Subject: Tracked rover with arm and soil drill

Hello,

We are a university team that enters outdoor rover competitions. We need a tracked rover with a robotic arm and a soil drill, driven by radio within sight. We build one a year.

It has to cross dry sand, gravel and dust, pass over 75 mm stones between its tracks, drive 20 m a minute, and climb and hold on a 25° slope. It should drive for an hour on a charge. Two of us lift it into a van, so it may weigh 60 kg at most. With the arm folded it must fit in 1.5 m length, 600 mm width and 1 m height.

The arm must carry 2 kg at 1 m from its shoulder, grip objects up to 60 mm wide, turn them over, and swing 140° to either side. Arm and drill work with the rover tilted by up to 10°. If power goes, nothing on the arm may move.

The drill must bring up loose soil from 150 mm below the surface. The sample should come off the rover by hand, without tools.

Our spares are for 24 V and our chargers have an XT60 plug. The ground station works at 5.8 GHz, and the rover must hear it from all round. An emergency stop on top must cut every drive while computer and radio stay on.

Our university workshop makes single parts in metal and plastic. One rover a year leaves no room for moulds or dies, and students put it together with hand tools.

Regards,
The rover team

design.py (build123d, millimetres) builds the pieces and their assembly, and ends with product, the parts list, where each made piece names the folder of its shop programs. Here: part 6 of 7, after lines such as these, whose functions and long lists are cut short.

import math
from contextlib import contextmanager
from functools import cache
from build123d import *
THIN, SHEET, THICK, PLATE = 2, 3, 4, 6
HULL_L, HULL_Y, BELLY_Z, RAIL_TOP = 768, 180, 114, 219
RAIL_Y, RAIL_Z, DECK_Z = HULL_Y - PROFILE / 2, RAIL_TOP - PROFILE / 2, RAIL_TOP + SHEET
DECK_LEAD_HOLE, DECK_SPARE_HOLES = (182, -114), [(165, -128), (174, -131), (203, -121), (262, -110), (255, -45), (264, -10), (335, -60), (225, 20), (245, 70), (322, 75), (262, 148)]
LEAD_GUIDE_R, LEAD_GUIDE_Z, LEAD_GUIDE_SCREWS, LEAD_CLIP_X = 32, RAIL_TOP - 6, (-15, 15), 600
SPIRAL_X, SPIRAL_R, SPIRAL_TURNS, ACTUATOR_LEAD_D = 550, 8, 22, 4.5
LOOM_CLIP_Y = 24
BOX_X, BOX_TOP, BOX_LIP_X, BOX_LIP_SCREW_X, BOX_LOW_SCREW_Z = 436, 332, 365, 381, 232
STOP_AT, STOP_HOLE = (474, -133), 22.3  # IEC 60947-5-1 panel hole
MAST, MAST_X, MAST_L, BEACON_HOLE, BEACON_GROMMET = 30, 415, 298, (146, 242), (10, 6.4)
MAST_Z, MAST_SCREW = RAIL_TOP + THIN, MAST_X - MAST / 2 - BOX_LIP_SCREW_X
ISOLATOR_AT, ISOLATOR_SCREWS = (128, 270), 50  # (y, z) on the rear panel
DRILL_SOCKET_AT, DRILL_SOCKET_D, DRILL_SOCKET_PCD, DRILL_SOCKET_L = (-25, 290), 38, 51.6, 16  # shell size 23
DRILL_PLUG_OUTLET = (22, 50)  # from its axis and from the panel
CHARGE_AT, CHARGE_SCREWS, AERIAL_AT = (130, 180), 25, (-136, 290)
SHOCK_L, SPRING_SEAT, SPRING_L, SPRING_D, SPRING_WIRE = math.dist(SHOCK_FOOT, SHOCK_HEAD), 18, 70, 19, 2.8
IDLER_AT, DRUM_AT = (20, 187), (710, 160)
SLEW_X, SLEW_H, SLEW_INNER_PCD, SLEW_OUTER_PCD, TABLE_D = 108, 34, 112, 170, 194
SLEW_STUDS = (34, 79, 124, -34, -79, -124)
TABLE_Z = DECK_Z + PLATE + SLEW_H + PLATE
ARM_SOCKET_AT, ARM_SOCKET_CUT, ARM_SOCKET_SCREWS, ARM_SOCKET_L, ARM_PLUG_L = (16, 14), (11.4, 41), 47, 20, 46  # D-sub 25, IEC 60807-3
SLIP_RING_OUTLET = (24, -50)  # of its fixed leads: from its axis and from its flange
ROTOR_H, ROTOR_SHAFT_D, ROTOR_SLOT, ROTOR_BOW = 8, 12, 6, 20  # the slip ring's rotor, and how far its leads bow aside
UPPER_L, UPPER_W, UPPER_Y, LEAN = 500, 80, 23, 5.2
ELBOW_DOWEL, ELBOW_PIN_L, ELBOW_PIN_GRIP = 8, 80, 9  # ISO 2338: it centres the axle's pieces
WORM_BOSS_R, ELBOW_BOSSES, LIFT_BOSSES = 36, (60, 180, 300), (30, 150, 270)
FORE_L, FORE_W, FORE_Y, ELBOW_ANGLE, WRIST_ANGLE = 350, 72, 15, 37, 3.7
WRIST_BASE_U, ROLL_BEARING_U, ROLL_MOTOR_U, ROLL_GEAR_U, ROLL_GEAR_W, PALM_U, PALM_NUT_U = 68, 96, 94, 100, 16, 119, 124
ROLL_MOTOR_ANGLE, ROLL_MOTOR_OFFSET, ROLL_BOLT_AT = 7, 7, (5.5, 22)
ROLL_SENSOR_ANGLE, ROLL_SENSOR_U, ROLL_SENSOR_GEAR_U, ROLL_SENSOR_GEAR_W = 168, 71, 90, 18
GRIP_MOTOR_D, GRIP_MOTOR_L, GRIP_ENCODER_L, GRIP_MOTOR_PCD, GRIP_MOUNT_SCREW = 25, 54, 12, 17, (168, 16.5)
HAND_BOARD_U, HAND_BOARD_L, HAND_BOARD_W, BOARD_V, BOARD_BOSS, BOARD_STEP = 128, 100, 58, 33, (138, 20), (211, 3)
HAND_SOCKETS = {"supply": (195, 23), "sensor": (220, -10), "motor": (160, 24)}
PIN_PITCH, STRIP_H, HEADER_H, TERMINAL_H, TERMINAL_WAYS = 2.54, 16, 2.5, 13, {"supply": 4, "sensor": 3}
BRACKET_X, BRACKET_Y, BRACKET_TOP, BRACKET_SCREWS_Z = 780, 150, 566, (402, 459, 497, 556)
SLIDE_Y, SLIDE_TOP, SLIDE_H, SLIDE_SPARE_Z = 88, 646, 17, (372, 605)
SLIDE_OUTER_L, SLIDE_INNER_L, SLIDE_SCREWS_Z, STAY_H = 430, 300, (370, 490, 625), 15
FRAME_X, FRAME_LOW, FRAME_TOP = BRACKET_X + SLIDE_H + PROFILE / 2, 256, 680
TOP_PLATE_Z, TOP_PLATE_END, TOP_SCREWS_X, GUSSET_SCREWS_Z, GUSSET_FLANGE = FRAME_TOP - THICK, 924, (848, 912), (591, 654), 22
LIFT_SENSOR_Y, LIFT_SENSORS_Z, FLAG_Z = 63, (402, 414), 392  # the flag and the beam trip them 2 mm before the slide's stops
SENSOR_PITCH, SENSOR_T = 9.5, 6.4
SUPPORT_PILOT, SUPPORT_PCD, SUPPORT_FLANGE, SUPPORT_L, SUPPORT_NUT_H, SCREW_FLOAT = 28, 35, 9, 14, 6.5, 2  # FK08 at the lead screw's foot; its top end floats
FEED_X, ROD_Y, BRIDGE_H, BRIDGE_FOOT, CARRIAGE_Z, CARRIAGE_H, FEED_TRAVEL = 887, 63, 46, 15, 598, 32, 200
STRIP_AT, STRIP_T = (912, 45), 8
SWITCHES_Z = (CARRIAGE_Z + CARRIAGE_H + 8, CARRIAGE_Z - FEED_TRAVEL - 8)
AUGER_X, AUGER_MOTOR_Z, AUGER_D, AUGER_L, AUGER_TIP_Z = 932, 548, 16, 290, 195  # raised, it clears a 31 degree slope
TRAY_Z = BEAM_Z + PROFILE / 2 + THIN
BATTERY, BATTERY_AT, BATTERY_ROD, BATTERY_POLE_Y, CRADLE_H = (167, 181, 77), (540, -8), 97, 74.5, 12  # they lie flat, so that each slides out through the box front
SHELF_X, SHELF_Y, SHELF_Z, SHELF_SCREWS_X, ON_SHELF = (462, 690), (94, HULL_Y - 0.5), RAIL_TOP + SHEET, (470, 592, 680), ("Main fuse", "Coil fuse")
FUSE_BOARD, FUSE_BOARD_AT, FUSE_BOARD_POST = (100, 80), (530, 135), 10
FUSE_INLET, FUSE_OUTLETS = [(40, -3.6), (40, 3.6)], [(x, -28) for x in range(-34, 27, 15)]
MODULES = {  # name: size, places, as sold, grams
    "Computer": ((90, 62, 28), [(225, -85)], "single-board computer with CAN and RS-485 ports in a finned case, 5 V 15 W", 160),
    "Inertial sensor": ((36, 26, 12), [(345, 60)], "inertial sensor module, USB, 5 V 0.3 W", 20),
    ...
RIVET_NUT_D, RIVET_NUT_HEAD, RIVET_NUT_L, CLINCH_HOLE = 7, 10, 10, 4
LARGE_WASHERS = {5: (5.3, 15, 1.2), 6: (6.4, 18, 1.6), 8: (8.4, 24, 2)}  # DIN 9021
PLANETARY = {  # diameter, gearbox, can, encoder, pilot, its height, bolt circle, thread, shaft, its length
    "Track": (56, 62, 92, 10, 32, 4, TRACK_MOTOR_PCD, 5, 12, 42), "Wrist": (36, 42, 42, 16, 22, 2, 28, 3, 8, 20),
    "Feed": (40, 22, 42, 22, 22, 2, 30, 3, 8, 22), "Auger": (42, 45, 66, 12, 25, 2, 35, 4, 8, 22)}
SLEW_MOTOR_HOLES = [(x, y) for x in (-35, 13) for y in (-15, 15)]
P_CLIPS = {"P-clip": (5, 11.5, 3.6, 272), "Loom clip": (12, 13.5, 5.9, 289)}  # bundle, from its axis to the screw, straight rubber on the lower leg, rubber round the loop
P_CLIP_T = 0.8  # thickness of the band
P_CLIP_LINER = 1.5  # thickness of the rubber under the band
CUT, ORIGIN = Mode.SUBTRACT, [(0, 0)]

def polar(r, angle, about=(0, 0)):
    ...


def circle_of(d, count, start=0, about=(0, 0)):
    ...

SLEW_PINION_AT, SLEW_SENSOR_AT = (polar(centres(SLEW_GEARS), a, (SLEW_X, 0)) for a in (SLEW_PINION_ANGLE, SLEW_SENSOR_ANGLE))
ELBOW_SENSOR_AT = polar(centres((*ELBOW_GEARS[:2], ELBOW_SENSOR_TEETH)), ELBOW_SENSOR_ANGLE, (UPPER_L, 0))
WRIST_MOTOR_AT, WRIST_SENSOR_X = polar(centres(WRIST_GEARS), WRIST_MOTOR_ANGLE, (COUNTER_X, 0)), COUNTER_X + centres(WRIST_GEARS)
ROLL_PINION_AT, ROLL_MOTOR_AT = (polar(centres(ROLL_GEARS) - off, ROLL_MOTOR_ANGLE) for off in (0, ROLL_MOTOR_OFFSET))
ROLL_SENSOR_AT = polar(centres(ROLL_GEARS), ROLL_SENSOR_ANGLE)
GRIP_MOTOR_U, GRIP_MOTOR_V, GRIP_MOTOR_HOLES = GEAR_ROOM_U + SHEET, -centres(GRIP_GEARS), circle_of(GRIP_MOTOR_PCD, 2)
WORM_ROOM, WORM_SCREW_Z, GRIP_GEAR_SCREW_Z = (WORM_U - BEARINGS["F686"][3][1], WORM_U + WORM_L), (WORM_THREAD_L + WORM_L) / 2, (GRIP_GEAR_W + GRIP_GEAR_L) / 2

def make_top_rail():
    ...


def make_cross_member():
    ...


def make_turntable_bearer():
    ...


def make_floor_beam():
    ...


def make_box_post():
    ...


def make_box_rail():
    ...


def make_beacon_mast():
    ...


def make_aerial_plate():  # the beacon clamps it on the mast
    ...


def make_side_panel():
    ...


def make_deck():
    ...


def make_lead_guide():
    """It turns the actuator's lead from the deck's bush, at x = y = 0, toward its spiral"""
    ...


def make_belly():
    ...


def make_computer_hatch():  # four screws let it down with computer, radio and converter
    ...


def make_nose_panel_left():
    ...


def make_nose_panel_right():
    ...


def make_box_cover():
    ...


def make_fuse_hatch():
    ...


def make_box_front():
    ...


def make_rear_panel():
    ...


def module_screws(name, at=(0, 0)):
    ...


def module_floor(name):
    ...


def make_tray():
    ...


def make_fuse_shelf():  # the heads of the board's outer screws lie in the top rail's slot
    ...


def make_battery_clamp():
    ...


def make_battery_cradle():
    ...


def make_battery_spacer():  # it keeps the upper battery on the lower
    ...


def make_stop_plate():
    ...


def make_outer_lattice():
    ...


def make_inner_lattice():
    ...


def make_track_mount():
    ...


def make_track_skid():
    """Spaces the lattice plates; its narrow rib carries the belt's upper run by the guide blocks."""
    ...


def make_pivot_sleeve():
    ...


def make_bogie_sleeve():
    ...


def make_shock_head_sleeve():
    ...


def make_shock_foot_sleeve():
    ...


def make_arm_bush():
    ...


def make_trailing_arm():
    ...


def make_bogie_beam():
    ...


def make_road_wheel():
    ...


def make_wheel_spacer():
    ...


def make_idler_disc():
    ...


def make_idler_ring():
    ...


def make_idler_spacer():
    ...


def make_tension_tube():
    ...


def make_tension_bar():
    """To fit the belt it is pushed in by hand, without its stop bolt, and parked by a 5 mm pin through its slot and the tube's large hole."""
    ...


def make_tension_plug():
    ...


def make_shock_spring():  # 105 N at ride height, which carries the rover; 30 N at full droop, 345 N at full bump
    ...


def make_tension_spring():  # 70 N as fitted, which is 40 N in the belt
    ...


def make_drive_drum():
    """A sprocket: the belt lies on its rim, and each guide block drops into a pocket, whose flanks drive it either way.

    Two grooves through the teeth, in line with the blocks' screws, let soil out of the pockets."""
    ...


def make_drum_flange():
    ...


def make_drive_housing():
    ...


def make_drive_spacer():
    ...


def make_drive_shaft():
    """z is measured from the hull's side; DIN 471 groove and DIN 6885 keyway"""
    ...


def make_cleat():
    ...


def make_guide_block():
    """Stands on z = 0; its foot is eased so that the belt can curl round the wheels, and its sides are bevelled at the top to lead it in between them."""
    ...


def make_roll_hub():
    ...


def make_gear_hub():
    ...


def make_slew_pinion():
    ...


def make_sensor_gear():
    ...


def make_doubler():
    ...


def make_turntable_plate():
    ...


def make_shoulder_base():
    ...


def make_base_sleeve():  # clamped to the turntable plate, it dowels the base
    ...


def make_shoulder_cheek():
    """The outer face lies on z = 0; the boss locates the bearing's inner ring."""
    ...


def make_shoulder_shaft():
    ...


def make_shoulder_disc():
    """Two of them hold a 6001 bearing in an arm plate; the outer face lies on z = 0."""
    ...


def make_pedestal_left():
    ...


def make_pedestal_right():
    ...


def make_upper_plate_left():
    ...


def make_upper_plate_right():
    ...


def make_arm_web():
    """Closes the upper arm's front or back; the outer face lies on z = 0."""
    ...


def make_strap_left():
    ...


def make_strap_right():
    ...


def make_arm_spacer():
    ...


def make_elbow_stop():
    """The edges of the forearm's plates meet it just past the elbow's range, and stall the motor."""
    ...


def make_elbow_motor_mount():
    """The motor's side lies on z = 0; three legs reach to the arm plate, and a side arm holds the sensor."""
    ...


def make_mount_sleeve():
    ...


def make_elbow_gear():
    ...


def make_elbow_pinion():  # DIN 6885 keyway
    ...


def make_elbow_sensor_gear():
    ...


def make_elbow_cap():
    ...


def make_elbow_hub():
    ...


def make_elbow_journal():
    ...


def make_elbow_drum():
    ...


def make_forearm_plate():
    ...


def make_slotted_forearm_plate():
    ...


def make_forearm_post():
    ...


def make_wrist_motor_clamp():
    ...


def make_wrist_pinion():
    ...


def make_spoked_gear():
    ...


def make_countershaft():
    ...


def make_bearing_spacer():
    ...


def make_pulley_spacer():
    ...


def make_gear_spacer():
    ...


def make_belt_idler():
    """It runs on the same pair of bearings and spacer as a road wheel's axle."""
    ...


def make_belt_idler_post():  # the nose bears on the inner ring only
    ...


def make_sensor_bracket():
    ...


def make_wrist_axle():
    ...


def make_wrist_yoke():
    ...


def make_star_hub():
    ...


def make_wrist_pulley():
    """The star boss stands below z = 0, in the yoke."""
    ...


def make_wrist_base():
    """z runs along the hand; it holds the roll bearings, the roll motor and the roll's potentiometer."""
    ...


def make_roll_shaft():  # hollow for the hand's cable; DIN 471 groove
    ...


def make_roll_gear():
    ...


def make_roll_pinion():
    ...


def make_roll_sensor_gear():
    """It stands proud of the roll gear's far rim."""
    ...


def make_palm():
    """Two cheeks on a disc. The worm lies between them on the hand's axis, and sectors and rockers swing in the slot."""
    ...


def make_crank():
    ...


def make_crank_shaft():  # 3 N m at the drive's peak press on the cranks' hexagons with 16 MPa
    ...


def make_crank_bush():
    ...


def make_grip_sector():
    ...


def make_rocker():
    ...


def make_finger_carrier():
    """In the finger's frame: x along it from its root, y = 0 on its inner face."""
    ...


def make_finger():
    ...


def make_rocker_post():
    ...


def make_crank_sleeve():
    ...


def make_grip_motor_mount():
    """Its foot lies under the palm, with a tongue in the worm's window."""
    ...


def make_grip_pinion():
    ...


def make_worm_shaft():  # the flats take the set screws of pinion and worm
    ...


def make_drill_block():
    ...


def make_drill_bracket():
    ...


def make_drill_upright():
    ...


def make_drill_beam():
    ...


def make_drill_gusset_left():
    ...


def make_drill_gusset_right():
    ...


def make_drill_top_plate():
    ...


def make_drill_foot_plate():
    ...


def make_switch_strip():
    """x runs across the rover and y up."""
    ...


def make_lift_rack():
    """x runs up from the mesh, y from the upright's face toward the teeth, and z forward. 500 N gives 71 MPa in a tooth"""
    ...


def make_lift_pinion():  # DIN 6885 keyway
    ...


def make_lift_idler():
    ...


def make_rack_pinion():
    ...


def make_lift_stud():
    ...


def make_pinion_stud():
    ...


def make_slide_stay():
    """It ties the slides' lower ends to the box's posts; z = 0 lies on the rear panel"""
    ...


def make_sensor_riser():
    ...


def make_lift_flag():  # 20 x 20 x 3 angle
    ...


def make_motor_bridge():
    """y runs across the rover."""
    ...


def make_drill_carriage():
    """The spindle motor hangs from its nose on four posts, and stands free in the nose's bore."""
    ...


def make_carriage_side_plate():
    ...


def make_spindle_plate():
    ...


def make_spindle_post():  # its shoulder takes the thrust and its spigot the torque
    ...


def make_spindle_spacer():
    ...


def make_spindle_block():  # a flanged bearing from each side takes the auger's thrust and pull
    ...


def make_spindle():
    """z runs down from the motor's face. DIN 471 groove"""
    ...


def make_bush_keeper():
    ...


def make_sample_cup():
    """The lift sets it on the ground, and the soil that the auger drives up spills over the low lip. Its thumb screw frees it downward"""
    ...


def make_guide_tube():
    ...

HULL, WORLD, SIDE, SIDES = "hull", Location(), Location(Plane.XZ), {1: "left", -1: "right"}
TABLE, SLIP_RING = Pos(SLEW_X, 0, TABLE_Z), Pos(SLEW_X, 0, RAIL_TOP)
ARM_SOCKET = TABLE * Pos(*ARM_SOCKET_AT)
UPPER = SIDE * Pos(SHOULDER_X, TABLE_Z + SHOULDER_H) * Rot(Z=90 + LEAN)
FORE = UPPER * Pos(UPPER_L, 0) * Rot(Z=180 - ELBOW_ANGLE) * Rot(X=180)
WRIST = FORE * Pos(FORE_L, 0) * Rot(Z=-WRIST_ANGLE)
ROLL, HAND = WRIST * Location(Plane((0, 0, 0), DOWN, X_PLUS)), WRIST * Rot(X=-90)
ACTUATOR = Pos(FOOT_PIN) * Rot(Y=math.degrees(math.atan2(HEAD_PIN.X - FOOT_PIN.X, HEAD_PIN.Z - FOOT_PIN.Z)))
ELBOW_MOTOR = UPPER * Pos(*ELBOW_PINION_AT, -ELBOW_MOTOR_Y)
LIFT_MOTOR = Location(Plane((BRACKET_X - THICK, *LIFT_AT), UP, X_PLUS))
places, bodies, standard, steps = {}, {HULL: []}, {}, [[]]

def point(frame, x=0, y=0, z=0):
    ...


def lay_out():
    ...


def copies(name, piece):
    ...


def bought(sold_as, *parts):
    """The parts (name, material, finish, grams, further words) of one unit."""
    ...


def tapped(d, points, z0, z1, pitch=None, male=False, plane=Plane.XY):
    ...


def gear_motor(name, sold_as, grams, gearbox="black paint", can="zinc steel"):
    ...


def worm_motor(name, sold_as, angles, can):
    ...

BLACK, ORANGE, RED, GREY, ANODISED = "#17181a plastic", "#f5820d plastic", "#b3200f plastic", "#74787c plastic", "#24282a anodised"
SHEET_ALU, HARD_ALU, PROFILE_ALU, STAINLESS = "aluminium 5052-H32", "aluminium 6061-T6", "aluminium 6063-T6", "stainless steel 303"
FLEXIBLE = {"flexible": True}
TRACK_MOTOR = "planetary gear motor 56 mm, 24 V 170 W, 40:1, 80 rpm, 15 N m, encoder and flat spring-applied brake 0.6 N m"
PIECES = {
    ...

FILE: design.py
    **{name: {"bought": sold_as, "material": "aluminium", "finish": "dark grey paint", "grams": grams, **tapped(3, module_screws(name), 0, 6)} for name, (_, _, sold_as, grams) in MODULES.items()},
    **gear_motor("Track", TRACK_MOTOR, (800, 900, 40, 46), "steel"),
    **bought(TRACK_MOTOR, ("Track brake", "steel", "blackened steel", 180)),
    **gear_motor("Wrist", "planetary gear motor 36 mm, 24 V 15 W, 100:1, 60 rpm, 1.4 N m, encoder and holding brake", (180, 170, 40, 11), can="black paint"),
    **gear_motor("Feed", "planetary gear motor 40 mm, 24 V 10 W, 90 rpm, 0.6 N m, encoder", (120, 150, 20, 11)),
    **gear_motor("Auger", "planetary gear motor 42 mm, 24 V 65 W, 110 rpm, 4 N m, encoder", (280, 330, 15, 12), "steel"),
    **worm_motor("Elbow", "worm gear motor 24 V 30 W, 6 rpm, 16 N m, self-locking, keyed shaft 12 mm", ELBOW_BOSSES, "black paint"),
    **worm_motor("Lift", "worm gear motor 24 V 30 W, 26 rpm, 4.5 N m, self-locking, Hall encoder, keyed shaft 12 mm", LIFT_BOSSES, "#77746c paint"),
    **bought("worm gear motor 24 V 20 W, 20 rpm, 4 N m, 58 x 40, self-locking, shaft 8 mm", ("Slew motor", "zinc", "zinc", 390, tapped(4, SLEW_MOTOR_HOLES, 0, -6)), ("Slew motor shaft", "steel", "steel", 19)),
    **bought("spur gear motor 25 mm, 24 V 6 W, 99:1, 70 rpm, 0.33 N m, D shaft 4 x 12.5, Hall encoder", ("Grip motor", "steel", "#74787c paint", 88, tapped(3, GRIP_MOTOR_HOLES, 0, -6)),
             ("Grip motor shaft", "steel", "steel", 3), ("Grip encoder", "PA6", BLACK, 8)),
    **bought("stock worm, module 1, one start, right hand, 18 x 20, bore 6, hub tapped M3, hardened and ground", ("Grip worm", "steel", "steel", 24, tapped(3, [(0, WORM_SCREW_Z)], 6.5, 3, plane=Plane.YZ))),
    **bought("gear motor 37 mm, 24 V 8 W, 40 rpm, 1 N m, encoder", ("Roll gearbox", "steel", "zinc steel", 90, tapped(3, circle_of(31, 3, 60, (-ROLL_MOTOR_OFFSET, 0)), 0, -4)),
             ("Roll motor", "steel", "zinc steel", 76), ("Roll motor cap", "PA6", "#e6e2d6 plastic", 4), ("Roll motor shaft", "steel", "steel", 7)),
    **bought("electric linear actuator 24 V 90 W, 1500 N, 16 mm/s, stroke 150, self-locking, end switches and potentiometer", ("Actuator housing", "aluminium", "#b9bbb8 paint", 600), ("Actuator cap", "PA6", BLACK, 10),
             ("Actuator motor", "steel", "#c9cbc8 paint", 270), ("Actuator rod", "stainless steel", "chrome", 300)),
    **bought("ten-turn potentiometer 10k, 22 mm, D shaft 6 mm, bush M10 x 0.75", ("Potentiometer", "PA6", BLACK, 18, tapped(10, ORIGIN, 0, 8, 0.75, True)), ("Potentiometer shaft", "steel", "steel", 7)),
    **bought("panel nut M10 x 0.75, 13 across flats", ("Panel nut", "brass", "nickel", 1, tapped(10, ORIGIN, 0, 2, 0.75))),
    **bought("slewing ring bearing, polymer-lined, bore 100, 96 outer teeth of module 2", ("Slewing inner", "aluminium", "black paint", 700),
             ("Slewing outer", "aluminium", "#8b8a80 paint", 900, tapped(5, [polar(SLEW_OUTER_PCD / 2, a) for a in SLEW_STUDS], SLEW_H, SLEW_H - 14))),
    **bought("oil damper 110 mm with spring collar", ("Shock body", "aluminium", "black paint", 26), ("Shock rod", "steel", "chrome", 8, tapped(4, ORIGIN, 9, SPRING_SEAT, male=True))),
    **bought("damper rod eye M4 with spring seat", ("Shock eye", "PA6", BLACK, 3, tapped(4, ORIGIN, 7, SPRING_SEAT))),
    **bought("endless corded natural-rubber belt 50 x 1800, ribs at 20 mm pitch, punched", ("Track belt", "rubber NR", "#0f6b55 rubber", 520, {**FLEXIBLE, "inside": "#b8ab80 rubber"})),
    **bought("endless timing belt AT5, 16 wide, 710 long", ("Wrist belt", "rubber", "#9c8758 rubber", 38, FLEXIBLE)),
    **bought("timing pulley AT5, 18 teeth, for a 16 mm belt, bore 8", ("Small pulley", "aluminium", "aluminium", 31, tapped(4, [(0, -3.5)], 4, 9, plane=Plane.YZ))),
    **bought("telescopic slide 28 x 17, outer rail 430, inner rail 300, polymer-lined, end stops at 250 mm travel",
             ("Slide outer", "aluminium", "aluminium", 198, tapped(4, [(0, z) for z in (BOX_LOW_SCREW_Z, *BRACKET_SCREWS_Z)], 0, 4.5, plane=Plane.YZ)),
             ("Slide inner", "aluminium", "aluminium", 170, tapped(5, [(0, z) for z in SLIDE_SCREWS_Z], 4.6, SLIDE_H, plane=Plane.YZ))),
    **bought("lead screw Tr10 x 2 with machined ends and block nut", ("Lead screw", "stainless steel", "steel", 230, tapped(8, ORIGIN, FRAME_LOW - SUPPORT_L - SUPPORT_NUT_H - 2, FRAME_LOW - SUPPORT_L + 2, 1, True)),
             ("Lead nut", "bronze", "brass", 64)),
    **bought("fixed-end support FK08: a sealed pair of angular-contact ball bearings, 1 kN axial, lock nut M8 x 1", ("Screw support", "steel", "blackened steel", 125),
             ("Screw support rings", "bearing steel 100Cr6", "steel", 12), ("Screw support nut", "steel", "blackened steel", 7, tapped(8, ORIGIN, 0, SUPPORT_NUT_H, 1))),
    **bought("hard-anodised aluminium guide shaft 10 h8 x 420, ends tapped M5", ("Guide rod", "aluminium", "aluminium", 90,
             {"threads": [t for z in (0, TOP_PLATE_Z - FRAME_LOW - 14) for t in tapped(5, ORIGIN, z, z + 14)["threads"]]})),
    **bought("polymer linear plain bearing 10 x 19 x 29", ("Linear bush", "acetal (POM)", "#d9cf8f plastic", 8)),
    **bought("beam coupling 8 x 8 with clamp screws, 20 x 26", ("Coupling", "aluminium", "aluminium", 18)),
    **bought("jaw coupling 8 x 8 with clamp hubs, 25 x 30, 5 N m, 10 N m peak, 1 mm end float", ("Auger coupling", "aluminium", "aluminium", 32)),
    **bought("wrapped bush 12 x 14 x 12, steel-backed PTFE", ("Lift bush", "bronze", "bronze", 4)),
    **bought("wrapped bush 12 x 14 x 30, steel-backed PTFE", ("Pinion bush", "bronze", "bronze", 10)),
    **bought("soil auger 16 x 290, hardened, shank 10 with a 4 mm cross hole", ("Auger", "steel", "steel", 215)),
    **bought("reflective optical limit sensor 5 V, 20 x 10", ("Limit sensor", "PA6", BLACK, 2)),
    **bought("aluminium set collar 10 x 20 x 8, tapped M3", ("Stop collar", "aluminium", "aluminium", 5, tapped(3, [(0, 4)], 5, 10, plane=Plane.YZ))),
    **bought("nylon cable bush, tube 12 x 10 x 56", ("Cable liner", "PA6", BLACK, 2)),
    **bought("Arduino Nano controller module, 7 to 12 V", ("Controller module", "FR4", "#14555e plastic", 7)),
    **bought("breakout module with a MAX487E RS-485 transceiver, 5 V", ("Bus module", "FR4", "#17703f plastic", 5)),
    **bought("breakout module with a DRV8870 motor driver, 24 V 3.6 A peak", ("Driver module", "FR4", "#b3200f plastic", 3)),
    **bought("elevated socket strip 1 x 15, 2.54 mm pitch, tinned solder tails", ("Socket strip 15", "PBT-GF30", BLACK, 2)),
    **bought("elevated socket strip 1 x 8, 2.54 mm pitch, tinned solder tails", ("Socket strip 8", "PBT-GF30", BLACK, 1)),
    **bought("keyed pluggable terminal block, 4 ways, 5.08 mm pitch, 12 A, solder pins", ("Supply terminal", "PA6", BLACK, 7)),
    **bought("keyed pluggable terminal block, 3 ways, 5.08 mm pitch, 12 A, solder pins", ("Sensor terminal", "PA6", BLACK, 5)),
    **bought("emergency stop button 22 mm, 40 mm low head, twist release, 2 NC", ("Stop body", "PA6", ORANGE, 14, tapped(22, ORIGIN, -13, -0.5, 1.5, True)), ("Stop head", "PA6", "#c8202a plastic", 14),
             ("Stop nut", "PA6", GREY, 4, tapped(22, ORIGIN, 0, 6, 1.5)), ("Stop contacts", "PA6", GREY, 28)),
    **bought("LED beacon 70 mm, red, 24 V 2 W, M8 stud", ("Beacon base", "PA6", BLACK, 60, tapped(8, ORIGIN, -14, 0, male=True)), ("Beacon lens", "PC", "#b5170c plastic", 50)),
    **bought("battery isolator switch 48 V 100 A", ("Isolator", "PA6", BLACK, 110, tapped(4, circle_of(ISOLATOR_SCREWS, 2, 90), 0, -10))),
    **bought("LiFePO4 battery 12.8 V 20 Ah with protection circuit and thermistor", ("Battery", "ABS", BLACK, 2500)),
    **bought("corner bracket 28 x 35 for slot 6 profile", ("Corner bracket", "aluminium A380", "aluminium", 22)),
    **bought("sliding T-slot nut with a retaining ball, slot 6, M5", ("Slot nut", "mild steel", "zinc steel", 2.3, tapped(5, ORIGIN, -0.8, -5.2))),
    **bought("blind rivet nut M5, countersunk head, sheet 1.5-4, steel", ("Rivet nut", "mild steel", "zinc steel", 1.6, tapped(5, ORIGIN, -4.5, -RIVET_NUT_L))),
    **bought("brass pillar M3, 10 long, tapped through", ("Standoff", "brass", "brass", 1.6, tapped(3, ORIGIN, 0, FUSE_BOARD_POST))),
    **bought("pivot screw M4 with a ground shoulder 5 x 25, 12.9", ("Shoulder screw", "steel", "zinc steel", 7, tapped(4, ORIGIN, -6, 0, male=True))),
    **bought("shaft circlip DIN 471 20 x 1.2, groove 19 x 1.3", ("Circlip", "spring steel", "blackened steel", 1.3, FLEXIBLE)),
    **bought("shaft seal 22 x 30 x 4, NBR", ("Shaft seal", "rubber NBR", "black rubber", 3)),
    **bought("clevis pin ISO2341 B 6 x 32, 1.6 mm cross hole, zinc-plated", ("Rod pin", "steel", "zinc steel", 8)),
    **bought("clevis pin ISO2341 B 6 x 35, 1.6 mm cross hole, zinc-plated", ("Foot pin", "steel", "zinc steel", 9)),
    **bought("R-clip 1.6 mm, for 6 mm pin, zinc-plated", ("R-clip", "spring steel", "zinc steel", 1, FLEXIBLE)),
    **bought("slip ring 35 x 60 with a 50 mm square flange, 24 circuits: 8 of 10 A and 16 of 2 A, gold contacts, flying leads", ("Slip ring", "aluminium", "black paint", 120), ("Slip ring rotor", "steel", "zinc steel", 25)),
    **bought("keyed circular connector, 37 poles of 13 A, flange socket and right-angle plug with coupling ring", ("Drill socket", "PA6", BLACK, 45), ("Drill plug", "PA6", BLACK, 60)),
    **bought("D-sub connector, 25 poles of 7.5 A, panel socket with boot, and latching plug with hood and cable clamp", ("Arm socket", "PA6", BLACK, 14), ("Arm plug", "PA6", BLACK, 28)),
    **bought("nylon snap bush for a 10.3 mm hole, bore 8, 3 mm panel", ("Lead bush", "PA6", GREY, 0.3)),
    **bought("P-clip 5 mm, band 12 wide, rubber-lined steel, M5", ("P-clip band", "zinc steel", "zinc steel", 4.1), ("P-clip liner", "rubber", "black rubber", 0.6, FLEXIBLE)),
    **bought("P-clip 12 mm, band 12 wide, rubber-lined steel, M5", ("Loom clip band", "zinc steel", "zinc steel", 5.6), ("Loom clip liner", "rubber", "black rubber", 1.3, FLEXIBLE)),
    **bought("knurled thumb screw M4 x 8, with collar, head 16 x 9.5", ("Thumb screw", STAINLESS, "stainless steel", 8.4, tapped(4, ORIGIN, -8, 0, male=True))),
    **bought("slotted cheese head screw ISO 1207 M4 x 10", ("Slotted screw", "mild steel", "zinc steel", 1.5, tapped(4, ORIGIN, -10, 0, male=True))),
    **bought("rubber grommet for a 10 mm hole, 10 x 6.4, 2 mm panel", ("Beacon grommet", "rubber", "black rubber", 0.4, FLEXIBLE)),
    **bought("XT60 panel socket 60 A, flange with two M3 nuts", ("Charge socket", "PA6", BLACK, 8, tapped(3, circle_of(CHARGE_SCREWS, 2), 0, -THICK))),
    **bought("low-profile 5.8 GHz aerial, 36 mm, stud M10 x 0.75", ("Aerial", "ABS", BLACK, 20, tapped(10, ORIGIN, -10, 0, 0.75, True))),
    **bought("5.8 GHz stub aerial, 3 dBi all round, 48 high, stud M10 x 0.75", ("Mast aerial", "ABS", BLACK, 12, tapped(10, ORIGIN, -10, 0, 0.75, True))),
    **bought("slotted spring pin ISO 8752 5 x 80, heavy duty, 17.5 kN", ("Elbow pin", "spring steel", "blackened steel", 7.4)),
    **bought("slotted spring pin ISO 8752 4 x 24, heavy duty, 11.2 kN", ("Auger pin", "spring steel", "blackened steel", 1.4)),
    **{f"Large washer M{d}": {"bought": f"large washer DIN 9021 M{d}", "material": "mild steel", "finish": "zinc steel", "grams": grams} for d, grams in zip(LARGE_WASHERS, (1.4, 2.8, 6.2))},
    "Insert M3": {"bought": "INSERT M3x4"},
    "Insert M4": {"bought": "INSERT M4x6"},
    "Clinch stud": {"bought": "STUD M4x12"},
    "Knurled nut": {"bought": "DIN466 M4"},
    "Battery nut": {"bought": "DIN466 M5"},
    "Dowel 8": {"bought": f"ISO2338 {ELBOW_DOWEL}x{ELBOW_PIN_L}"},
}


# ================================================================ Cables
def via(body, frame, *points):
    return [[body, point(frame, *p)] for p in points]


def fixed(*points):
    return via(HULL, WORLD, *points)


def terminal(name, row, x, copy=0, rise=14):
    """The last two points of a lead that comes down onto a module's terminal."""
    (_, width, height), spots = MODULES[name][:2]
    return fixed(*[(spots[copy][0] + x, spots[copy][1] + row * (width / 2 - 5), module_floor(name) + height + z) for z in (rise, 0)])


def plug(x, y):
    """The same for a socket of the fuse board."""
    return fixed(*[(FUSE_BOARD_AT[0] + x, FUSE_BOARD_AT[1] + y, SHELF_Z + FUSE_BOARD_POST + 1.6 + z) for z in (22, 0)])


def off_shelf(branch):
    """A fused branch from its socket, over the shelf's front end and down."""
    x, y = FUSE_BOARD_AT[0] + FUSE_OUTLETS[branch][0], 100 + 6 * branch
    return plug(*FUSE_OUTLETS[branch]), fixed((x - 14, y, 268 + 2 * branch), (462, y, 258), (448, y, 234), (438, y - 4, 212))


def lead(d, colour, start, *runs):
    """start is given toward its end."""
    route = start[::-1] + [stop for run in runs for stop in run]
    legs = [(Vector(b[1]) - Vector(a[1])).normalized() for a, b in zip(route, route[1:])]
    ways = [(a + b).normalized() for a, b in zip(legs[:1] + legs, legs + legs[-1:])]
    return {"d": d, "finish": f"{colour} rubber", "through": [[*stop, [round(v, 3) for v in way]] for stop, way in zip(route, ways)]}


def cores(d, colours, *runs):
    """Single cores side by side."""
    shifted = lambda run, by: [[body, [round(v + by * d * share, 2) for v, share in zip(p, (0.8, 0.5, 0.3))]] for body, p in run]
    return [lead(d, colour, *[shifted(run, k - (len(colours) - 1) / 2) for run in runs]) for k, colour in enumerate(colours)]


def clipped(name, copy, body, way, across=0, up=0):
    """Through a P-clip, along its y or against it, and so far off its middle."""
    height = P_CLIP_T + P_CLIP_LINER + P_CLIPS[name][0] / 2
    return via(body, places[f"{name} band"][copy], *[(across, way * y, height + up) for y in (-14, -7, 7, 14)])


def from_well(y):
    """A bight over the belly's hatch, which lets it down to the floor."""
    return fixed((186, y, 158), (172, y + 4, 171), (186, y + 8, 182), (290, y + 8, 172))


def from_plug(lane):
    """Out of the arm plug's cable clamp; lane 0 to 5."""
    return via("turntable", ARM_SOCKET, *[(*polar(2.8, 60 * lane), ARM_PLUG_L + z) for z in (12, 0)])


def to_upper_arm(lane, y, z):
    """On in a bow, which the shoulder's range draws straight, and into the upper arm at that place of its section."""
    return (via("turntable", ARM_SOCKET, (2, 24 + 2 * lane, 82), (0, 26 + 2 * lane, 108))
            + via("shoulder", UPPER, (52, y / 2 - 48, z / 2 - 8), (56, y / 2 - 24, z), (90, y, z), (160, y, z)))


def over_elbow(z):
    """Round the elbow drum, which pays the lead out as the arm opens."""
    r = FORE_W / 2 + 3.5
    return via("shoulder", UPPER, (*polar(r, -78, (UPPER_L, 0)), z)) + via("elbow", FORE, *[(*polar(r, a), -z) for a in (160, 125, 90)])


def power_leads():
    pole_x = BATTERY_AT[0] - BATTERY[0] / 2 - 6
    pole = lambda k, side, *away: fixed((pole_x - 1, *away), (pole_x, BATTERY_AT[1] + side * BATTERY_POLE_Y, TRAY_Z + BATTERY[2] / 2 + k * (BATTERY[2] + SHEET)))
    isolator = lambda z, y=0: fixed(*[(HULL_L - THIN - 34 - x, ISOLATOR_AT[0] + y, ISOLATOR_AT[1] + z) for x in (20, 0)])
    charger = lambda y: fixed(*[(HULL_L - THIN - 14 - x, CHARGE_AT[0] + y, CHARGE_AT[1] + x) for x in (5, 0)])
    contact = lambda x: fixed(*[(STOP_AT[0] + x, STOP_AT[1], BOX_TOP - z) for z in (60, 45)])
    return [
        lead(4, "red", charger(3.6), fixed((749, 134, 215), (738, 138, 230)), isolator(-18, 12)),
        lead(4, "black", charger(-3.6), fixed((749, 116, 214), (734, 88, 228), (680, 62, 222)), terminal("Track driver", 1, -15, rise=24)),
        lead(4, "black", terminal("Contactor", 1, 0), fixed((610, -110, 212), (634, -102, 204), (641, -62, 190)), terminal("Track driver", -1, -15, rise=8)),
        lead(5, "black", pole(0, -1, -84, 200), pole(1, -1, -84, 233)),
        lead(5, "red", pole(1, 1, 92, 278), fixed((474, 122, 294), (560, 130, 294), (590, 136, 280)), terminal("Main fuse", -1, -18)),
        lead(5, "red", terminal("Main fuse", -1, 18), fixed((650, 124, 266), (685, 122, 258)), isolator(-18)),
        lead(5, "red", isolator(18), fixed((672, 100, 282), (656, 0, 270), (640, -98, 244)), terminal("Contactor", 1, 20, rise=20)),
        lead(5, "red", terminal("Contactor", -1, 20), fixed((630, -126, 216), (648, -70, 205)), terminal("Track driver", -1, -6)),
        lead(5, "black", pole(0, 1, 84, 188), fixed((472, 102, 200), (608, 100, 200), (636, 76, 196)), terminal("Track driver", 1, -15)),
        lead(4, "red", terminal("Contactor", -1, 14, rise=24), fixed((622, -122, 246), (638, -70, 262), (636, 76, 268), (596, 114, 274)), plug(*FUSE_INLET[0])),
        lead(4, "black", terminal("Track driver", 1, -12), fixed((642, 62, 215), (634, 92, 270), (606, 140, 290), (580, 144, 278)), plug(*FUSE_INLET[1])),
        lead(4, "red", isolator(18, 12), fixed((700, 148, 265), (700, 150, 220), (675, 150, 201), (560, 150, 196), (400, 135, 186)), from_well(110)[::-1], terminal("Converter", 1, 22)),
        lead(4, "black", terminal("Track driver", 1, -8), fixed((640, 84, 196), (596, 110, 198), (440, 112, 192), (340, 110, 184)), from_well(103)[::-1], terminal("Converter", 1, 10)),
        lead(4, "red", isolator(18, 6), fixed((690, 136, 278)), terminal("Coil fuse", -1, 12)),
        lead(2.5, "grey", terminal("Coil fuse", -1, -12), fixed((646, 100, 290), (634, -80, 286), (590, -128, 274), (505, -133, 258)), contact(10)),
        lead(2.5, "grey", contact(-10), fixed((490, -138, 246), (548, -138, 228)), terminal("Contactor", -1, 0)),
        lead(4, "red", *off_shelf(0), fixed((404, 56, 180), (362, 0, 172), (356, -62, 180)), terminal("Motor driver", 1, -24, 0)),
        lead(4, "red", *off_shelf(1), fixed((408, 60, 184), (386, -2, 184)), terminal("Motor driver", 1, 4, 1)),
        lead(4, "red", *off_shelf(2), terminal("Motor driver", -1, -24, 2)),
        lead(4, "red", *off_shelf(3), fixed((446, 104, 190), (470, 97, 184), (515, 98, 186)), terminal("Motor driver", -1, -24, 3)),
        lead(3, "red", terminal("Converter", -1, -24), fixed((198, 36, 164), (193, -38, 168)), terminal("Computer", 1, -34)),
        lead(3, "red", terminal("Converter", -1, 0), fixed((225, 38, 164)), terminal("Radio", 1, 0)),
    ]

def hull_leads():
    def up_mast(shift):
        y, z = BEACON_HOLE[0] + shift, BEACON_HOLE[1]
        return fixed((454, y - 2, 215), (452, y, 234), (BOX_X + 7, y, z), (BOX_X - 3, y, z), (422, y + 3, 252), (MAST_X + shift, 158, 280), (MAST_X + shift, 158, 300), (MAST_X + shift, 158, 425))

    track_end = lambda y: fixed((DRUM_AT[0] - 34, y, DRUM_AT[1] + 46), (DRUM_AT[0] - 10, y, DRUM_AT[1] + 40), (DRUM_AT[0] - 6, y, DRUM_AT[1] + 27))
    return [
        lead(3, "black", terminal("Radio", -1, 14), from_well(-30), fixed((362, -66, 190), (420, -104, 204), (470, -114, 232), (560, -130, 258), (640, -146, 276), (730, *AERIAL_AT), (HULL_L - 10, *AERIAL_AT))),
        lead(3, "black", terminal("Radio", 1, 14), from_well(30), fixed((370, 96, 184), (430, 138, 196)), up_mast(1.6),
             fixed((MAST_X + 1.6, 158, 440), (420, 152.5, 460), (431, 154, 476), (434, 172, 482), (446, 196, 480)), via(HULL, places["Mast aerial"][0], (0, -2, -26), (0, 0, -10))),
        lead(3, "blue", terminal("Computer", 1, 30), fixed((255, -38, 168)), terminal("Radio", -1, 30)),
        lead(2.5, "grey", terminal("Computer", 1, 10), from_well(-50), fixed((330, 14, 178)), terminal("Inertial sensor", -1, -6, rise=20)),
        lead(2.5, "yellow", terminal("Computer", -1, 0), from_well(-102), fixed((336, -108, 174)), terminal("Motor driver", -1, -26, 0, 8)),
        lead(2.5, "yellow", terminal("Motor driver", 1, 28, 0, 8), fixed((408, -75, 177)), terminal("Motor driver", -1, 28, 1, 8)),
        lead(2.5, "yellow", terminal("Motor driver", 1, 28, 1), fixed((430, 5, 184), (434, 70, 180), (430, 118, 184)), terminal("Motor driver", 1, -26, 2)),
        lead(2.5, "yellow", terminal("Motor driver", 1, 28, 2, 8), fixed((510, 139, 178)), terminal("Motor driver", 1, -26, 3, 8)),
        lead(2.5, "yellow", terminal("Motor driver", -1, 28, 3), fixed((624, 100, 186), (650, 62, 188)), terminal("Track driver", 1, 0)),
        *[lead(d, colour, terminal("Track driver", side, x), track_end(side * y)) for side in (-1, 1) for d, colour, x, y in ((6, "black", 16, 34), (3, "brown", 10, 19), (3, "grey", 5, 7))],
        lead(3.5, "black", terminal("Motor driver", 1, -12, 0), fixed((340, -50, 182), (310, 10, 180), (270, 44, 200), (215, 20, 203), (SLEW_PINION_AT[0] + 15.7, 10, RAIL_TOP - 16.5))),
        lead(2.5, "white", terminal("Motor driver", 1, -4, 0), fixed((345, -35, 176), (316, 40, 176), (290, 100, 202), (190, 125, 184), (135, 116, 182), (*SLEW_SENSOR_AT, RAIL_TOP - 19))),
        lead(3, "black", terminal("Motor driver", 1, -12, 2), up_mast(-1.6), fixed((MAST_X - 1.6, 158, MAST_Z + MAST_L))),
    ]


def rotor_leads():
    """From the slip ring's rotor to the arm socket, 8 power and 14 signal cores. They turn with the plate; their bow lets the socket be wired above it"""
    (x, y), start = ARM_SOCKET_AT, SLIP_RING * Pos(0, 0, ROTOR_H)
    r = (TABLE_Z - ARM_SOCKET_L - RAIL_TOP - ROTOR_H) / 2
    bow = ([start * Pos(0, -r) * Rot(X=a) * Pos(0, r) for a in range(0, 91, 30)]
           + [start * Pos(x / 2, -ROTOR_BOW, r) * Rot(Z=a) * Pos(-x / 2, 0) * Rot(X=90) for a in range(0, 181, 45)]
           + [start * Pos(x, y - r, 2 * r) * Rot(Z=180) * Rot(X=a) * Pos(0, -r) for a in range(90, -1, -30)])
    return [lead(d, "black", [], *[via("turntable", section, core) for section in bow]) for d, layer, count in ((1.6, 4.4, 8), (1, 7.2, 14)) for core in circle_of(layer, count)]


def arm_leads():
    def to_forearm(lane, y, z):
        return to_upper_arm(lane, y, z) + via("shoulder", UPPER, (390, y, z), (440, -20, z), (480, -38, z)) + over_elbow(z) + via("elbow", FORE, (40, 24, -z), (90, -12, -z), (140, -21, -5 - z / 2), (180, -20, -3 - z / 2))

    def to_slip_ring(across, up):
        """The slip ring's fixed leads, sleeved as four cables: they lie still in the hull."""
        y, (reach, height) = LOOM_CLIP_Y - P_CLIPS["Loom clip"][1], SLIP_RING_OUTLET
        return (clipped("Loom clip", 0, HULL, -1, across, up) + fixed((280, y / 2 + across, 185 - up), (200, across, 175 - up))
                + via(HULL, SLIP_RING, *[(reach + x, across, height - up) for x in (20, 0)]))

    roll_motor = ROLL * Pos(*ROLL_MOTOR_AT, ROLL_MOTOR_U - 45)
    socket = lambda name, rise: via("hand", HAND, *[(*HAND_SOCKETS[name], BOARD_V + 1.6 + z) for z in (rise, TERMINAL_H * (name in TERMINAL_WAYS))])
    through_palm = lambda y: via("wrist", HAND, (WRIST_BASE_U - 7, y, 0)) + via("hand", HAND, (PALM_U - 2, y, 0), (PALM_U + 7, y, 9), (133, y - 2, 21), (146 + y, -11, 29), (148 + y, -32, 30), (148 + y, -40, 50), (152 + y, -28, 80))
    to_hand = (to_forearm(5, -8, -7), via("elbow", FORE, (225, -8, 2), (252, -12, -22), (278, -46, -24), (325, -62, -20), (365, -54, -12)), via("wrist", WRIST, (44, -30, 0), (51, -9, -2)),
               through_palm(1.5), via("hand", HAND, (176, 4, 88)), socket("supply", 32))
    hand_cores, grip_motor = ("red", "black", "green", "yellow"), GRIP_MOTOR_U + GRIP_MOTOR_L + GRIP_ENCODER_L
    # The actuator's lead is a spiral cord in line with its guide: 235 mm of straight tail can run out, the turntable's range takes 205, and the spiral draws it back
    spiral = [(SPIRAL_X - ACTUATOR_LEAD_D * k / 4, *polar(SPIRAL_R, 180 + 90 * k, (-146, 188))) for k in range(4 * SPIRAL_TURNS + 1)]
    bend = [polar(LEAD_GUIDE_R, a, (DECK_LEAD_HOLE[0] + LEAD_GUIDE_R, LEAD_GUIDE_Z)) for a in range(270, 179, -30)]
    guide = [(x, DECK_LEAD_HOLE[1], z) for x, z in [(bend[0][0] + 20, bend[0][1]), *bend]]
    return [
        lead(6, "black", terminal("Motor driver", 1, 16, 1), fixed((396, -6, 188)), to_slip_ring(-2.8, 0)),
        lead(5, "black", terminal("Motor driver", -1, -12, 2), fixed((428, 70, 186), (404, 24, 190)), to_slip_ring(2.8, 0)),
        lead(3.5, "red", *off_shelf(4), fixed((416, 80, 196), (400, 22, 194)), to_slip_ring(0.6, -3.8)),
        lead(3, "green", terminal("Computer", 1, -12), from_well(-64), fixed((350, -40, 180), (390, -22, 184), (394, 2, 187)), to_slip_ring(0.6, 3.8)),
        lead(4, "black", from_plug(2), via("turntable", WORLD, (123, 34, 338), (120, 58, 322), (104, 68, 300), (68, 68, 302), (26, 56, 316), (13, 22, 325), (15, -22, 326), (29, -56, 341)),
             via("shoulder", WORLD, (52, -54, 376), (63, -34, 402)), via("shoulder", UPPER, (92, 14, 0), (150, 16, -8), (186, 8, -24)),
             via("shoulder", WORLD, (18, 48, 512), (-26, 50, 516), (-24, 50, 546), (10, 56, 562), (66, 86, 578)), via("shoulder", ELBOW_MOTOR, (-148, -38, -33), (-134, -38, -33))),
        lead(2, "white", from_plug(0), to_upper_arm(0, 6, 12), via("shoulder", UPPER, (232, 4, 16)), via("shoulder", WORLD, (40, -32, 590), (7, -36, 608), (-22, -30, 649), (-8, -12, 690)),
             via("shoulder", UPPER, (385, 10, 10), (422, -8, 6), (443, -42, -14), (*polar(11, 123, ELBOW_SENSOR_AT), -16))),
        *cores(1.4, ("red", "black", "brown", "blue"), from_plug(3), to_upper_arm(3, -6, 12), via("shoulder", WORLD, (55, -27, 530), (65, -32, 591), (76, -38, 666), (99, -36, 708), (117, -28, 759), (97, -14, 803)), over_elbow(5),
             via("elbow", FORE, (45, 46, 8), (85, 58, 55), (WRIST_MOTOR_AT[0] - 17.5, WRIST_MOTOR_AT[1], 66))),
        lead(2.5, "white", from_plug(1), to_upper_arm(1, 0, 8), via("shoulder", UPPER, (285, 4, 12)), via("shoulder", WORLD, (54, -31, 646), (88, -44, 673), (92, -40, 736), (76, -22, 790)), over_elbow(10),
             via("elbow", FORE, (40, 24, -10), (90, -12, -8), (135, -8, -5), (WRIST_SENSOR_X - 11, 0, -4))),
        *cores(1.4, ("red", "black"), from_plug(4), to_forearm(4, -4, 0), via("elbow", FORE, (215, 8, -6), (250, 40, -16), (300, 32, -33)),
             via("wrist", WRIST, (0, 16, -42)), via("wrist", roll_motor, (-2, 13, -16), (-2, 13, -4))),
        lead(2, "black", from_plug(1), to_forearm(1, -1, -3), via("elbow", FORE, (215, 4, -4), (250, 40, -13), (300, 35, -35)),
             via("wrist", WRIST, (0, 19, -44)), via("wrist", roll_motor, (4, 10, -14), (4, 10, 0))),
        *cores(1.2, hand_cores, from_plug(5), *to_hand),
        lead(1.5, "black", via("wrist", ROLL * Pos(*ROLL_SENSOR_AT, ROLL_SENSOR_U - 7), (0, -22, 0), (0, -11, 0)), via("wrist", WRIST, (62, -28, 52), (61, -33, 34), (58, -31, 10), (54, -9, 3)),
             through_palm(-2.5), via("hand", HAND, (196, -16, 82)), socket("sensor", 30)),
        *cores(1.3, ("white", "yellow", "green", "blue", "black", "red"), socket("motor", 12),
               via("hand", HAND, (158, 40, 48), (160, 66, 26), (168, 74, 0), (190, 60, -28), (grip_motor + 10, 26, -30), (grip_motor + 16, 7, GRIP_MOTOR_V), (grip_motor + 7, 0, GRIP_MOTOR_V), (grip_motor, 0, GRIP_MOTOR_V))),
        lead(ACTUATOR_LEAD_D, "grey", terminal("Motor driver", -1, 14, 0, 8), fixed((404, -144, 166), (436, -156, 148), (520, -156, 146), (612, -157, 150), (638, -158, 172)), clipped("P-clip", 0, HULL, 1),
             fixed(*spiral, (430, -142, 187), *guide, (*DECK_LEAD_HOLE, DECK_Z + 2), (173, -107, 270)),
             via("turntable", WORLD, (154, -85, 314), (142, -55, 357)), via("actuator", ACTUATOR, (4, -34, 4), (6, -20, 19))),
    ]


def drill_leads():
    """Each lead is in two lengths, one to the socket in the rear panel and one from the plug."""
    y0, z0 = DRILL_SOCKET_AT
    inner, outer, outlet = HULL_L - THIN - DRILL_SOCKET_L, HULL_L - THIN + DRILL_PLUG_OUTLET[1], y0 + DRILL_PLUG_OUTLET[0]

    def parted(d, colour, driver, x, across, up, *runs):
        y, z = y0 + across, z0 + up
        under_shelf = fixed((MODULES["Motor driver"][1][driver][0] + x + 22, 130 + across, 198 + up), (644, 96 + across, 204 + up), (676, 50 + across, 240 + up), (704, y + 10, z - 10))
        return [lead(d, colour, terminal("Motor driver", 1, x, driver), under_shelf, fixed((inner - 18, y, z), (inner, y, z))),
                lead(d, colour, fixed((outer + across, outlet + 12, z), (outer + across, outlet, z)), *runs)]

    def to_frame(across, up):
        """The lift's loop: it hangs across the rover, 40 mm ahead of the carriage, and ends in a clip on the upright."""
        return fixed((822 + up, 30 + across, 298 - across)) + via("lift", WORLD, (827 + up, 48 + across, 400)) + clipped("Loom clip", 1, "lift", 1, across, up)

    # The feed's loop hangs between two clips outside the frame, 85 mm from the lead screw, and stays above the foot plate
    feed_loop = (clipped("P-clip", 1, "lift", -1) + via("lift", WORLD, (821, 103, 460), (842, 101, 418)) + via("feed", WORLD, (910, 92, 418), (934, 86, 470)) + clipped("P-clip", 2, "feed", -1))
    motor_top, auger_top, sensor_x = FRAME_TOP + BRIDGE_H + sum(PLANETARY["Feed"][1:4]), AUGER_MOTOR_Z + sum(PLANETARY["Auger"][1:4]), STRIP_AT[0] - 7
    lift_sensor = lambda k: fixed(*[(BRACKET_X + PLATE + SENSOR_T / 2, LIFT_SENSOR_Y - 10 - y, LIFT_SENSORS_Z[k] - 2) for y in (8, 0)])
    return [
        *parted(5, "black", 2, 10, -4, 5, fixed((804, 32, 312), (786, 50, 334), (775, 70, 341), (773, 116, 352), (762, 134, 384), (758, 115, 420), (748, 66, 464)), via(HULL, LIFT_MOTOR, (-4, -64, -48), (-4, -48, -50))),
        *parted(2.5, "grey", 2, 20, -7, 0, fixed((796, 24, 320), (789, 34, 380)), lift_sensor(0)),
        lead(2, "grey", lift_sensor(0), lift_sensor(1)),
        *parted(6, "black", 3, 0, 3, 3, to_frame(-2.8, 0),
                via("lift", WORLD, (832, 54, 536), (842, 0, 580), (842, -22, 630), (842, -28, FRAME_TOP), (852, -36, 760), (FEED_X - 16, -32, motor_top - 16), (FEED_X - 8, -17.8, motor_top - 11))),
        *parted(5, "black", 3, 10, 2, -3, to_frame(2.8, 0), via("lift", WORLD, (836, 78, 540), (838, 88, 566), (824, 102, 558)), feed_loop,
                via("feed", WORLD, (936, 85, 630), (AUGER_X + 2, 60, auger_top - 8), (AUGER_X, 34, auger_top - 6), (AUGER_X, 20.5, auger_top - 6))),
        *parted(2.5, "grey", 3, 20, 6, -1, to_frame(0.4, 4), via("lift", WORLD, (838, 62, 590), (854, 48, 646), (884, 40, 656), (sensor_x - 3.4, STRIP_AT[1] - 8, SWITCHES_Z[0] + 1))),
        lead(2, "grey", via("lift", WORLD, (sensor_x, STRIP_AT[1], 382), (sensor_x, STRIP_AT[1], SWITCHES_Z[1] - 3)),
             via("lift", WORLD, (sensor_x - 1, 56, 376), (STRIP_AT[0], 63, 378), (920, 56, 388), (920, STRIP_AT[1], 420), (920, 42, 610), (918, 32, 640), (sensor_x + 2, 27, 642), (sensor_x, STRIP_AT[1] - 10, SWITCHES_Z[0]))),
    ]


if __name__ == "__main__":
    lay_out()
    assembly = Compound(children=[
        *copies("Top rail", make_top_rail()),  # Top rail
        *copies("Cross member", make_cross_member()),  # Cross member
        *copies("Turntable bearer", make_turntable_bearer()),  # Turntable bearer
        *copies("Floor beam", make_floor_beam()),  # Floor beam
        *copies("Box post", make_box_post()),  # Box post
        *copies("Box rail", make_box_rail()),  # Box rail
        *copies("Beacon mast", make_beacon_mast()),  # Beacon mast
        *copies("Drill upright", make_drill_upright()),  # Drill upright
        *copies("Drill beam", make_drill_beam()),  # Drill beam
        *copies("Guide tube", make_guide_tube()),  # Guide tube
        *copies("Side panel", make_side_panel()),  # Side panel
        *copies("Deck", make_deck()),  # Deck
        *copies("Belly", make_belly()),  # Belly
        *copies("Nose panel left", make_nose_panel_left()),  # Nose panel left
        *copies("Nose panel right", make_nose_panel_right()),  # Nose panel right
        *copies("Box cover", make_box_cover()),  # Box cover
        *copies("Box front", make_box_front()),  # Box front
        *copies("Rear panel", make_rear_panel()),  # Rear panel
        *copies("Tray", make_tray()),  # Tray
        *copies("Idler ring", make_idler_ring()),  # Idler ring
        *copies("Strap left", make_strap_left()),  # Strap left
        *copies("Strap right", make_strap_right()),  # Strap right
        *copies("Bush keeper", make_bush_keeper()),  # Bush keeper
        *copies("Drill bracket", make_drill_bracket()),  # Drill bracket
        *copies("Drill gusset left", make_drill_gusset_left()),  # Drill gusset left
        *copies("Drill gusset right", make_drill_gusset_right()),  # Drill gusset right
        *copies("Fuse shelf", make_fuse_shelf()),  # Fuse shelf
        *copies("Fuse hatch", make_fuse_hatch()),  # Fuse hatch
        *copies("Carriage side plate", make_carriage_side_plate()),  # Carriage side plate
        *copies("Battery clamp", make_battery_clamp()),  # Battery clamp
        *copies("Outer lattice", make_outer_lattice()),  # Outer lattice
        *copies("Inner lattice", make_inner_lattice()),  # Inner lattice
        *copies("Track mount", make_track_mount()),  # Track mount
        *copies("Trailing arm", make_trailing_arm()),  # Trailing arm
        *copies("Tension bar", make_tension_bar()),  # Tension bar
        *copies("Wheel spacer", make_wheel_spacer()),  # Wheel spacer
        *copies("Idler spacer", make_idler_spacer()),  # Idler spacer
        *copies("Drive housing", make_drive_housing()),  # Drive housing
        *copies("Drive spacer", make_drive_spacer()),  # Drive spacer
        *copies("Doubler", make_doubler()),  # Doubler
        *copies("Turntable plate", make_turntable_plate()),  # Turntable plate
        *copies("Arm spacer", make_arm_spacer()),  # Arm spacer
        *copies("Elbow journal", make_elbow_journal()),  # Elbow journal
        *copies("Elbow drum", make_elbow_drum()),  # Elbow drum
        *copies("Forearm post", make_forearm_post()),  # Forearm post
        *copies("Pulley spacer", make_pulley_spacer()),  # Pulley spacer
        *copies("Roll shaft", make_roll_shaft()),  # Roll shaft
        *copies("Finger", make_finger()),  # Finger
        *copies("Drill top plate", make_drill_top_plate()),  # Drill top plate
        *copies("Drill foot plate", make_drill_foot_plate()),  # Drill foot plate
        *copies("Switch strip", make_switch_strip()),  # Switch strip
        *copies("Bearing spacer", make_bearing_spacer()),  # Bearing spacer
        *copies("Gear spacer", make_gear_spacer()),  # Gear spacer
        *copies("Belt idler post", make_belt_idler_post()),  # Belt idler post
        *copies("Spindle plate", make_spindle_plate()),  # Spindle plate
        *copies("Spindle post", make_spindle_post()),  # Spindle post
        *copies("Upper plate left", make_upper_plate_left()),  # Upper plate left
        *copies("Upper plate right", make_upper_plate_right()),  # Upper plate right
        *copies("Forearm plate", make_forearm_plate()),  # Forearm plate
        *copies("Slotted forearm plate", make_slotted_forearm_plate()),  # Slotted forearm plate
        *copies("Sensor bracket", make_sensor_bracket()),  # Sensor bracket
        *copies("Elbow gear", make_elbow_gear()),  # Elbow gear
        *copies("Elbow cap", make_elbow_cap()),  # Elbow cap
        *copies("Grip sector", make_grip_sector()),  # Grip sector
        *copies("Elbow hub", make_elbow_hub()),  # Elbow hub
        *copies("Rocker", make_rocker()),  # Rocker
        *copies("Pivot sleeve", make_pivot_sleeve()),  # Pivot sleeve
        *copies("Bogie sleeve", make_bogie_sleeve()),  # Bogie sleeve
        *copies("Shock head sleeve", make_shock_head_sleeve()),  # Shock head sleeve
        *copies("Shock foot sleeve", make_shock_foot_sleeve()),  # Shock foot sleeve
        *copies("Drive shaft", make_drive_shaft()),  # Drive shaft
        *copies("Shoulder shaft", make_shoulder_shaft()),  # Shoulder shaft
        *copies("Worm shaft", make_worm_shaft()),  # Worm shaft
        *copies("Crank shaft", make_crank_shaft()),  # Crank shaft
        *copies("Rocker post", make_rocker_post()),  # Rocker post
        *copies("Crank sleeve", make_crank_sleeve()),  # Crank sleeve
        *copies("Pedestal left", make_pedestal_left()),  # Pedestal left
        *copies("Pedestal right", make_pedestal_right()),  # Pedestal right
        *copies("Tension tube", make_tension_tube()),  # Tension tube
        *copies("Elbow pinion", make_elbow_pinion()),  # Elbow pinion
        *copies("Roll hub", make_roll_hub()),  # Roll hub
        *copies("Gear hub", make_gear_hub()),  # Gear hub
        *copies("Countershaft", make_countershaft()),  # Countershaft
        *copies("Grip pinion", make_grip_pinion()),  # Grip pinion
        *copies("Shock spring", make_shock_spring()),  # Shock spring
        *copies("Tension spring", make_tension_spring()),  # Tension spring
        *copies("Road wheel", make_road_wheel()),  # Road wheel
        *copies("Idler disc", make_idler_disc()),  # Idler disc
        *copies("Arm bush", make_arm_bush()),  # Arm bush
        *copies("Crank bush", make_crank_bush()),  # Crank bush
        *copies("Battery cradle", make_battery_cradle()),  # Battery cradle
        *copies("Bogie beam", make_bogie_beam()),  # Bogie beam
        *copies("Tension plug", make_tension_plug()),  # Tension plug
        *copies("Slew pinion", make_slew_pinion()),  # Slew pinion
        *copies("Sensor gear", make_sensor_gear()),  # Sensor gear
        *copies("Arm web", make_arm_web()),  # Arm web
        *copies("Elbow sensor gear", make_elbow_sensor_gear()),  # Elbow sensor gear
        *copies("Wrist motor clamp", make_wrist_motor_clamp()),  # Wrist motor clamp
        *copies("Wrist pinion", make_wrist_pinion()),  # Wrist pinion
        *copies("Spoked gear", make_spoked_gear()),  # Spoked gear
        *copies("Star hub", make_star_hub()),  # Star hub
        *copies("Wrist base", make_wrist_base()),  # Wrist base
        *copies("Palm", make_palm()),  # Palm
        *copies("Lift rack", make_lift_rack()),  # Lift rack
        *copies("Lift pinion", make_lift_pinion()),  # Lift pinion
        *copies("Lift idler", make_lift_idler()),  # Lift idler
        *copies("Rack pinion", make_rack_pinion()),  # Rack pinion
        *copies("Lift stud", make_lift_stud()),  # Lift stud
        *copies("Pinion stud", make_pinion_stud()),  # Pinion stud
        *copies("Lift flag", make_lift_flag()),  # Lift flag
        *copies("Sensor riser", make_sensor_riser()),  # Sensor riser
        *copies("Slide stay", make_slide_stay()),  # Slide stay
        *copies("Spindle", make_spindle()),  # Spindle
        *copies("Spindle block", make_spindle_block()),  # Spindle block
        *copies("Spindle spacer", make_spindle_spacer()),  # Spindle spacer
        *copies("Base sleeve", make_base_sleeve()),  # Base sleeve
        *copies("Mount sleeve", make_mount_sleeve()),  # Mount sleeve
        *copies("Computer hatch", make_computer_hatch()),  # Computer hatch
        *copies("Aerial plate", make_aerial_plate()),  # Aerial plate
        *copies("Battery spacer", make_battery_spacer()),  # Battery spacer
        *copies("Lead guide", make_lead_guide()),  # Lead guide
        *copies("Drill carriage", make_drill_carriage()),  # Drill carriage
        *copies("Stop plate", make_stop_plate()),  # Stop plate
        *copies("Drum flange", make_drum_flange()),  # Drum flange
        *copies("Shoulder disc", make_shoulder_disc()),  # Shoulder disc
        *copies("Elbow stop", make_elbow_stop()),  # Elbow stop
        *copies("Elbow motor mount", make_elbow_motor_mount()),  # Elbow motor mount
        *copies("Wrist yoke", make_wrist_yoke()),  # Wrist yoke
        *copies("Wrist pulley", make_wrist_pulley()),  # Wrist pulley
        *copies("Roll gear", make_roll_gear()),  # Roll gear
        *copies("Roll pinion", make_roll_pinion()),  # Roll pinion
        *copies("Roll sensor gear", make_roll_sensor_gear()),  # Roll sensor gear
        *copies("Grip motor mount", make_grip_motor_mount()),  # Grip motor mount
        *copies("Crank", make_crank()),  # Crank
        *copies("Belt idler", make_belt_idler()),  # Belt idler
        *copies("Finger carrier", make_finger_carrier()),  # Finger carrier
        *copies("Drill block", make_drill_block()),  # Drill block
        *copies("Wrist axle", make_wrist_axle()),  # Wrist axle

        *copies("Drive drum", make_drive_drum()),  # Drive drum
        *copies("Track skid", make_track_skid()),  # Track skid
        *copies("Guide block", make_guide_block()),  # Guide block
        *copies("Yellow guide block", make_guide_block()),  # Yellow guide block
        *copies("White guide block", make_guide_block()),  # White guide block
        *copies("Shoulder base", make_shoulder_base()),  # Shoulder base
        *copies("Shoulder cheek", make_shoulder_cheek()),  # Shoulder cheek
        *copies("Motor bridge", make_motor_bridge()),  # Motor bridge
        *copies("Sample cup", make_sample_cup()),  # Sample cup
        *copies("Cleat", make_cleat()),  # Cleat
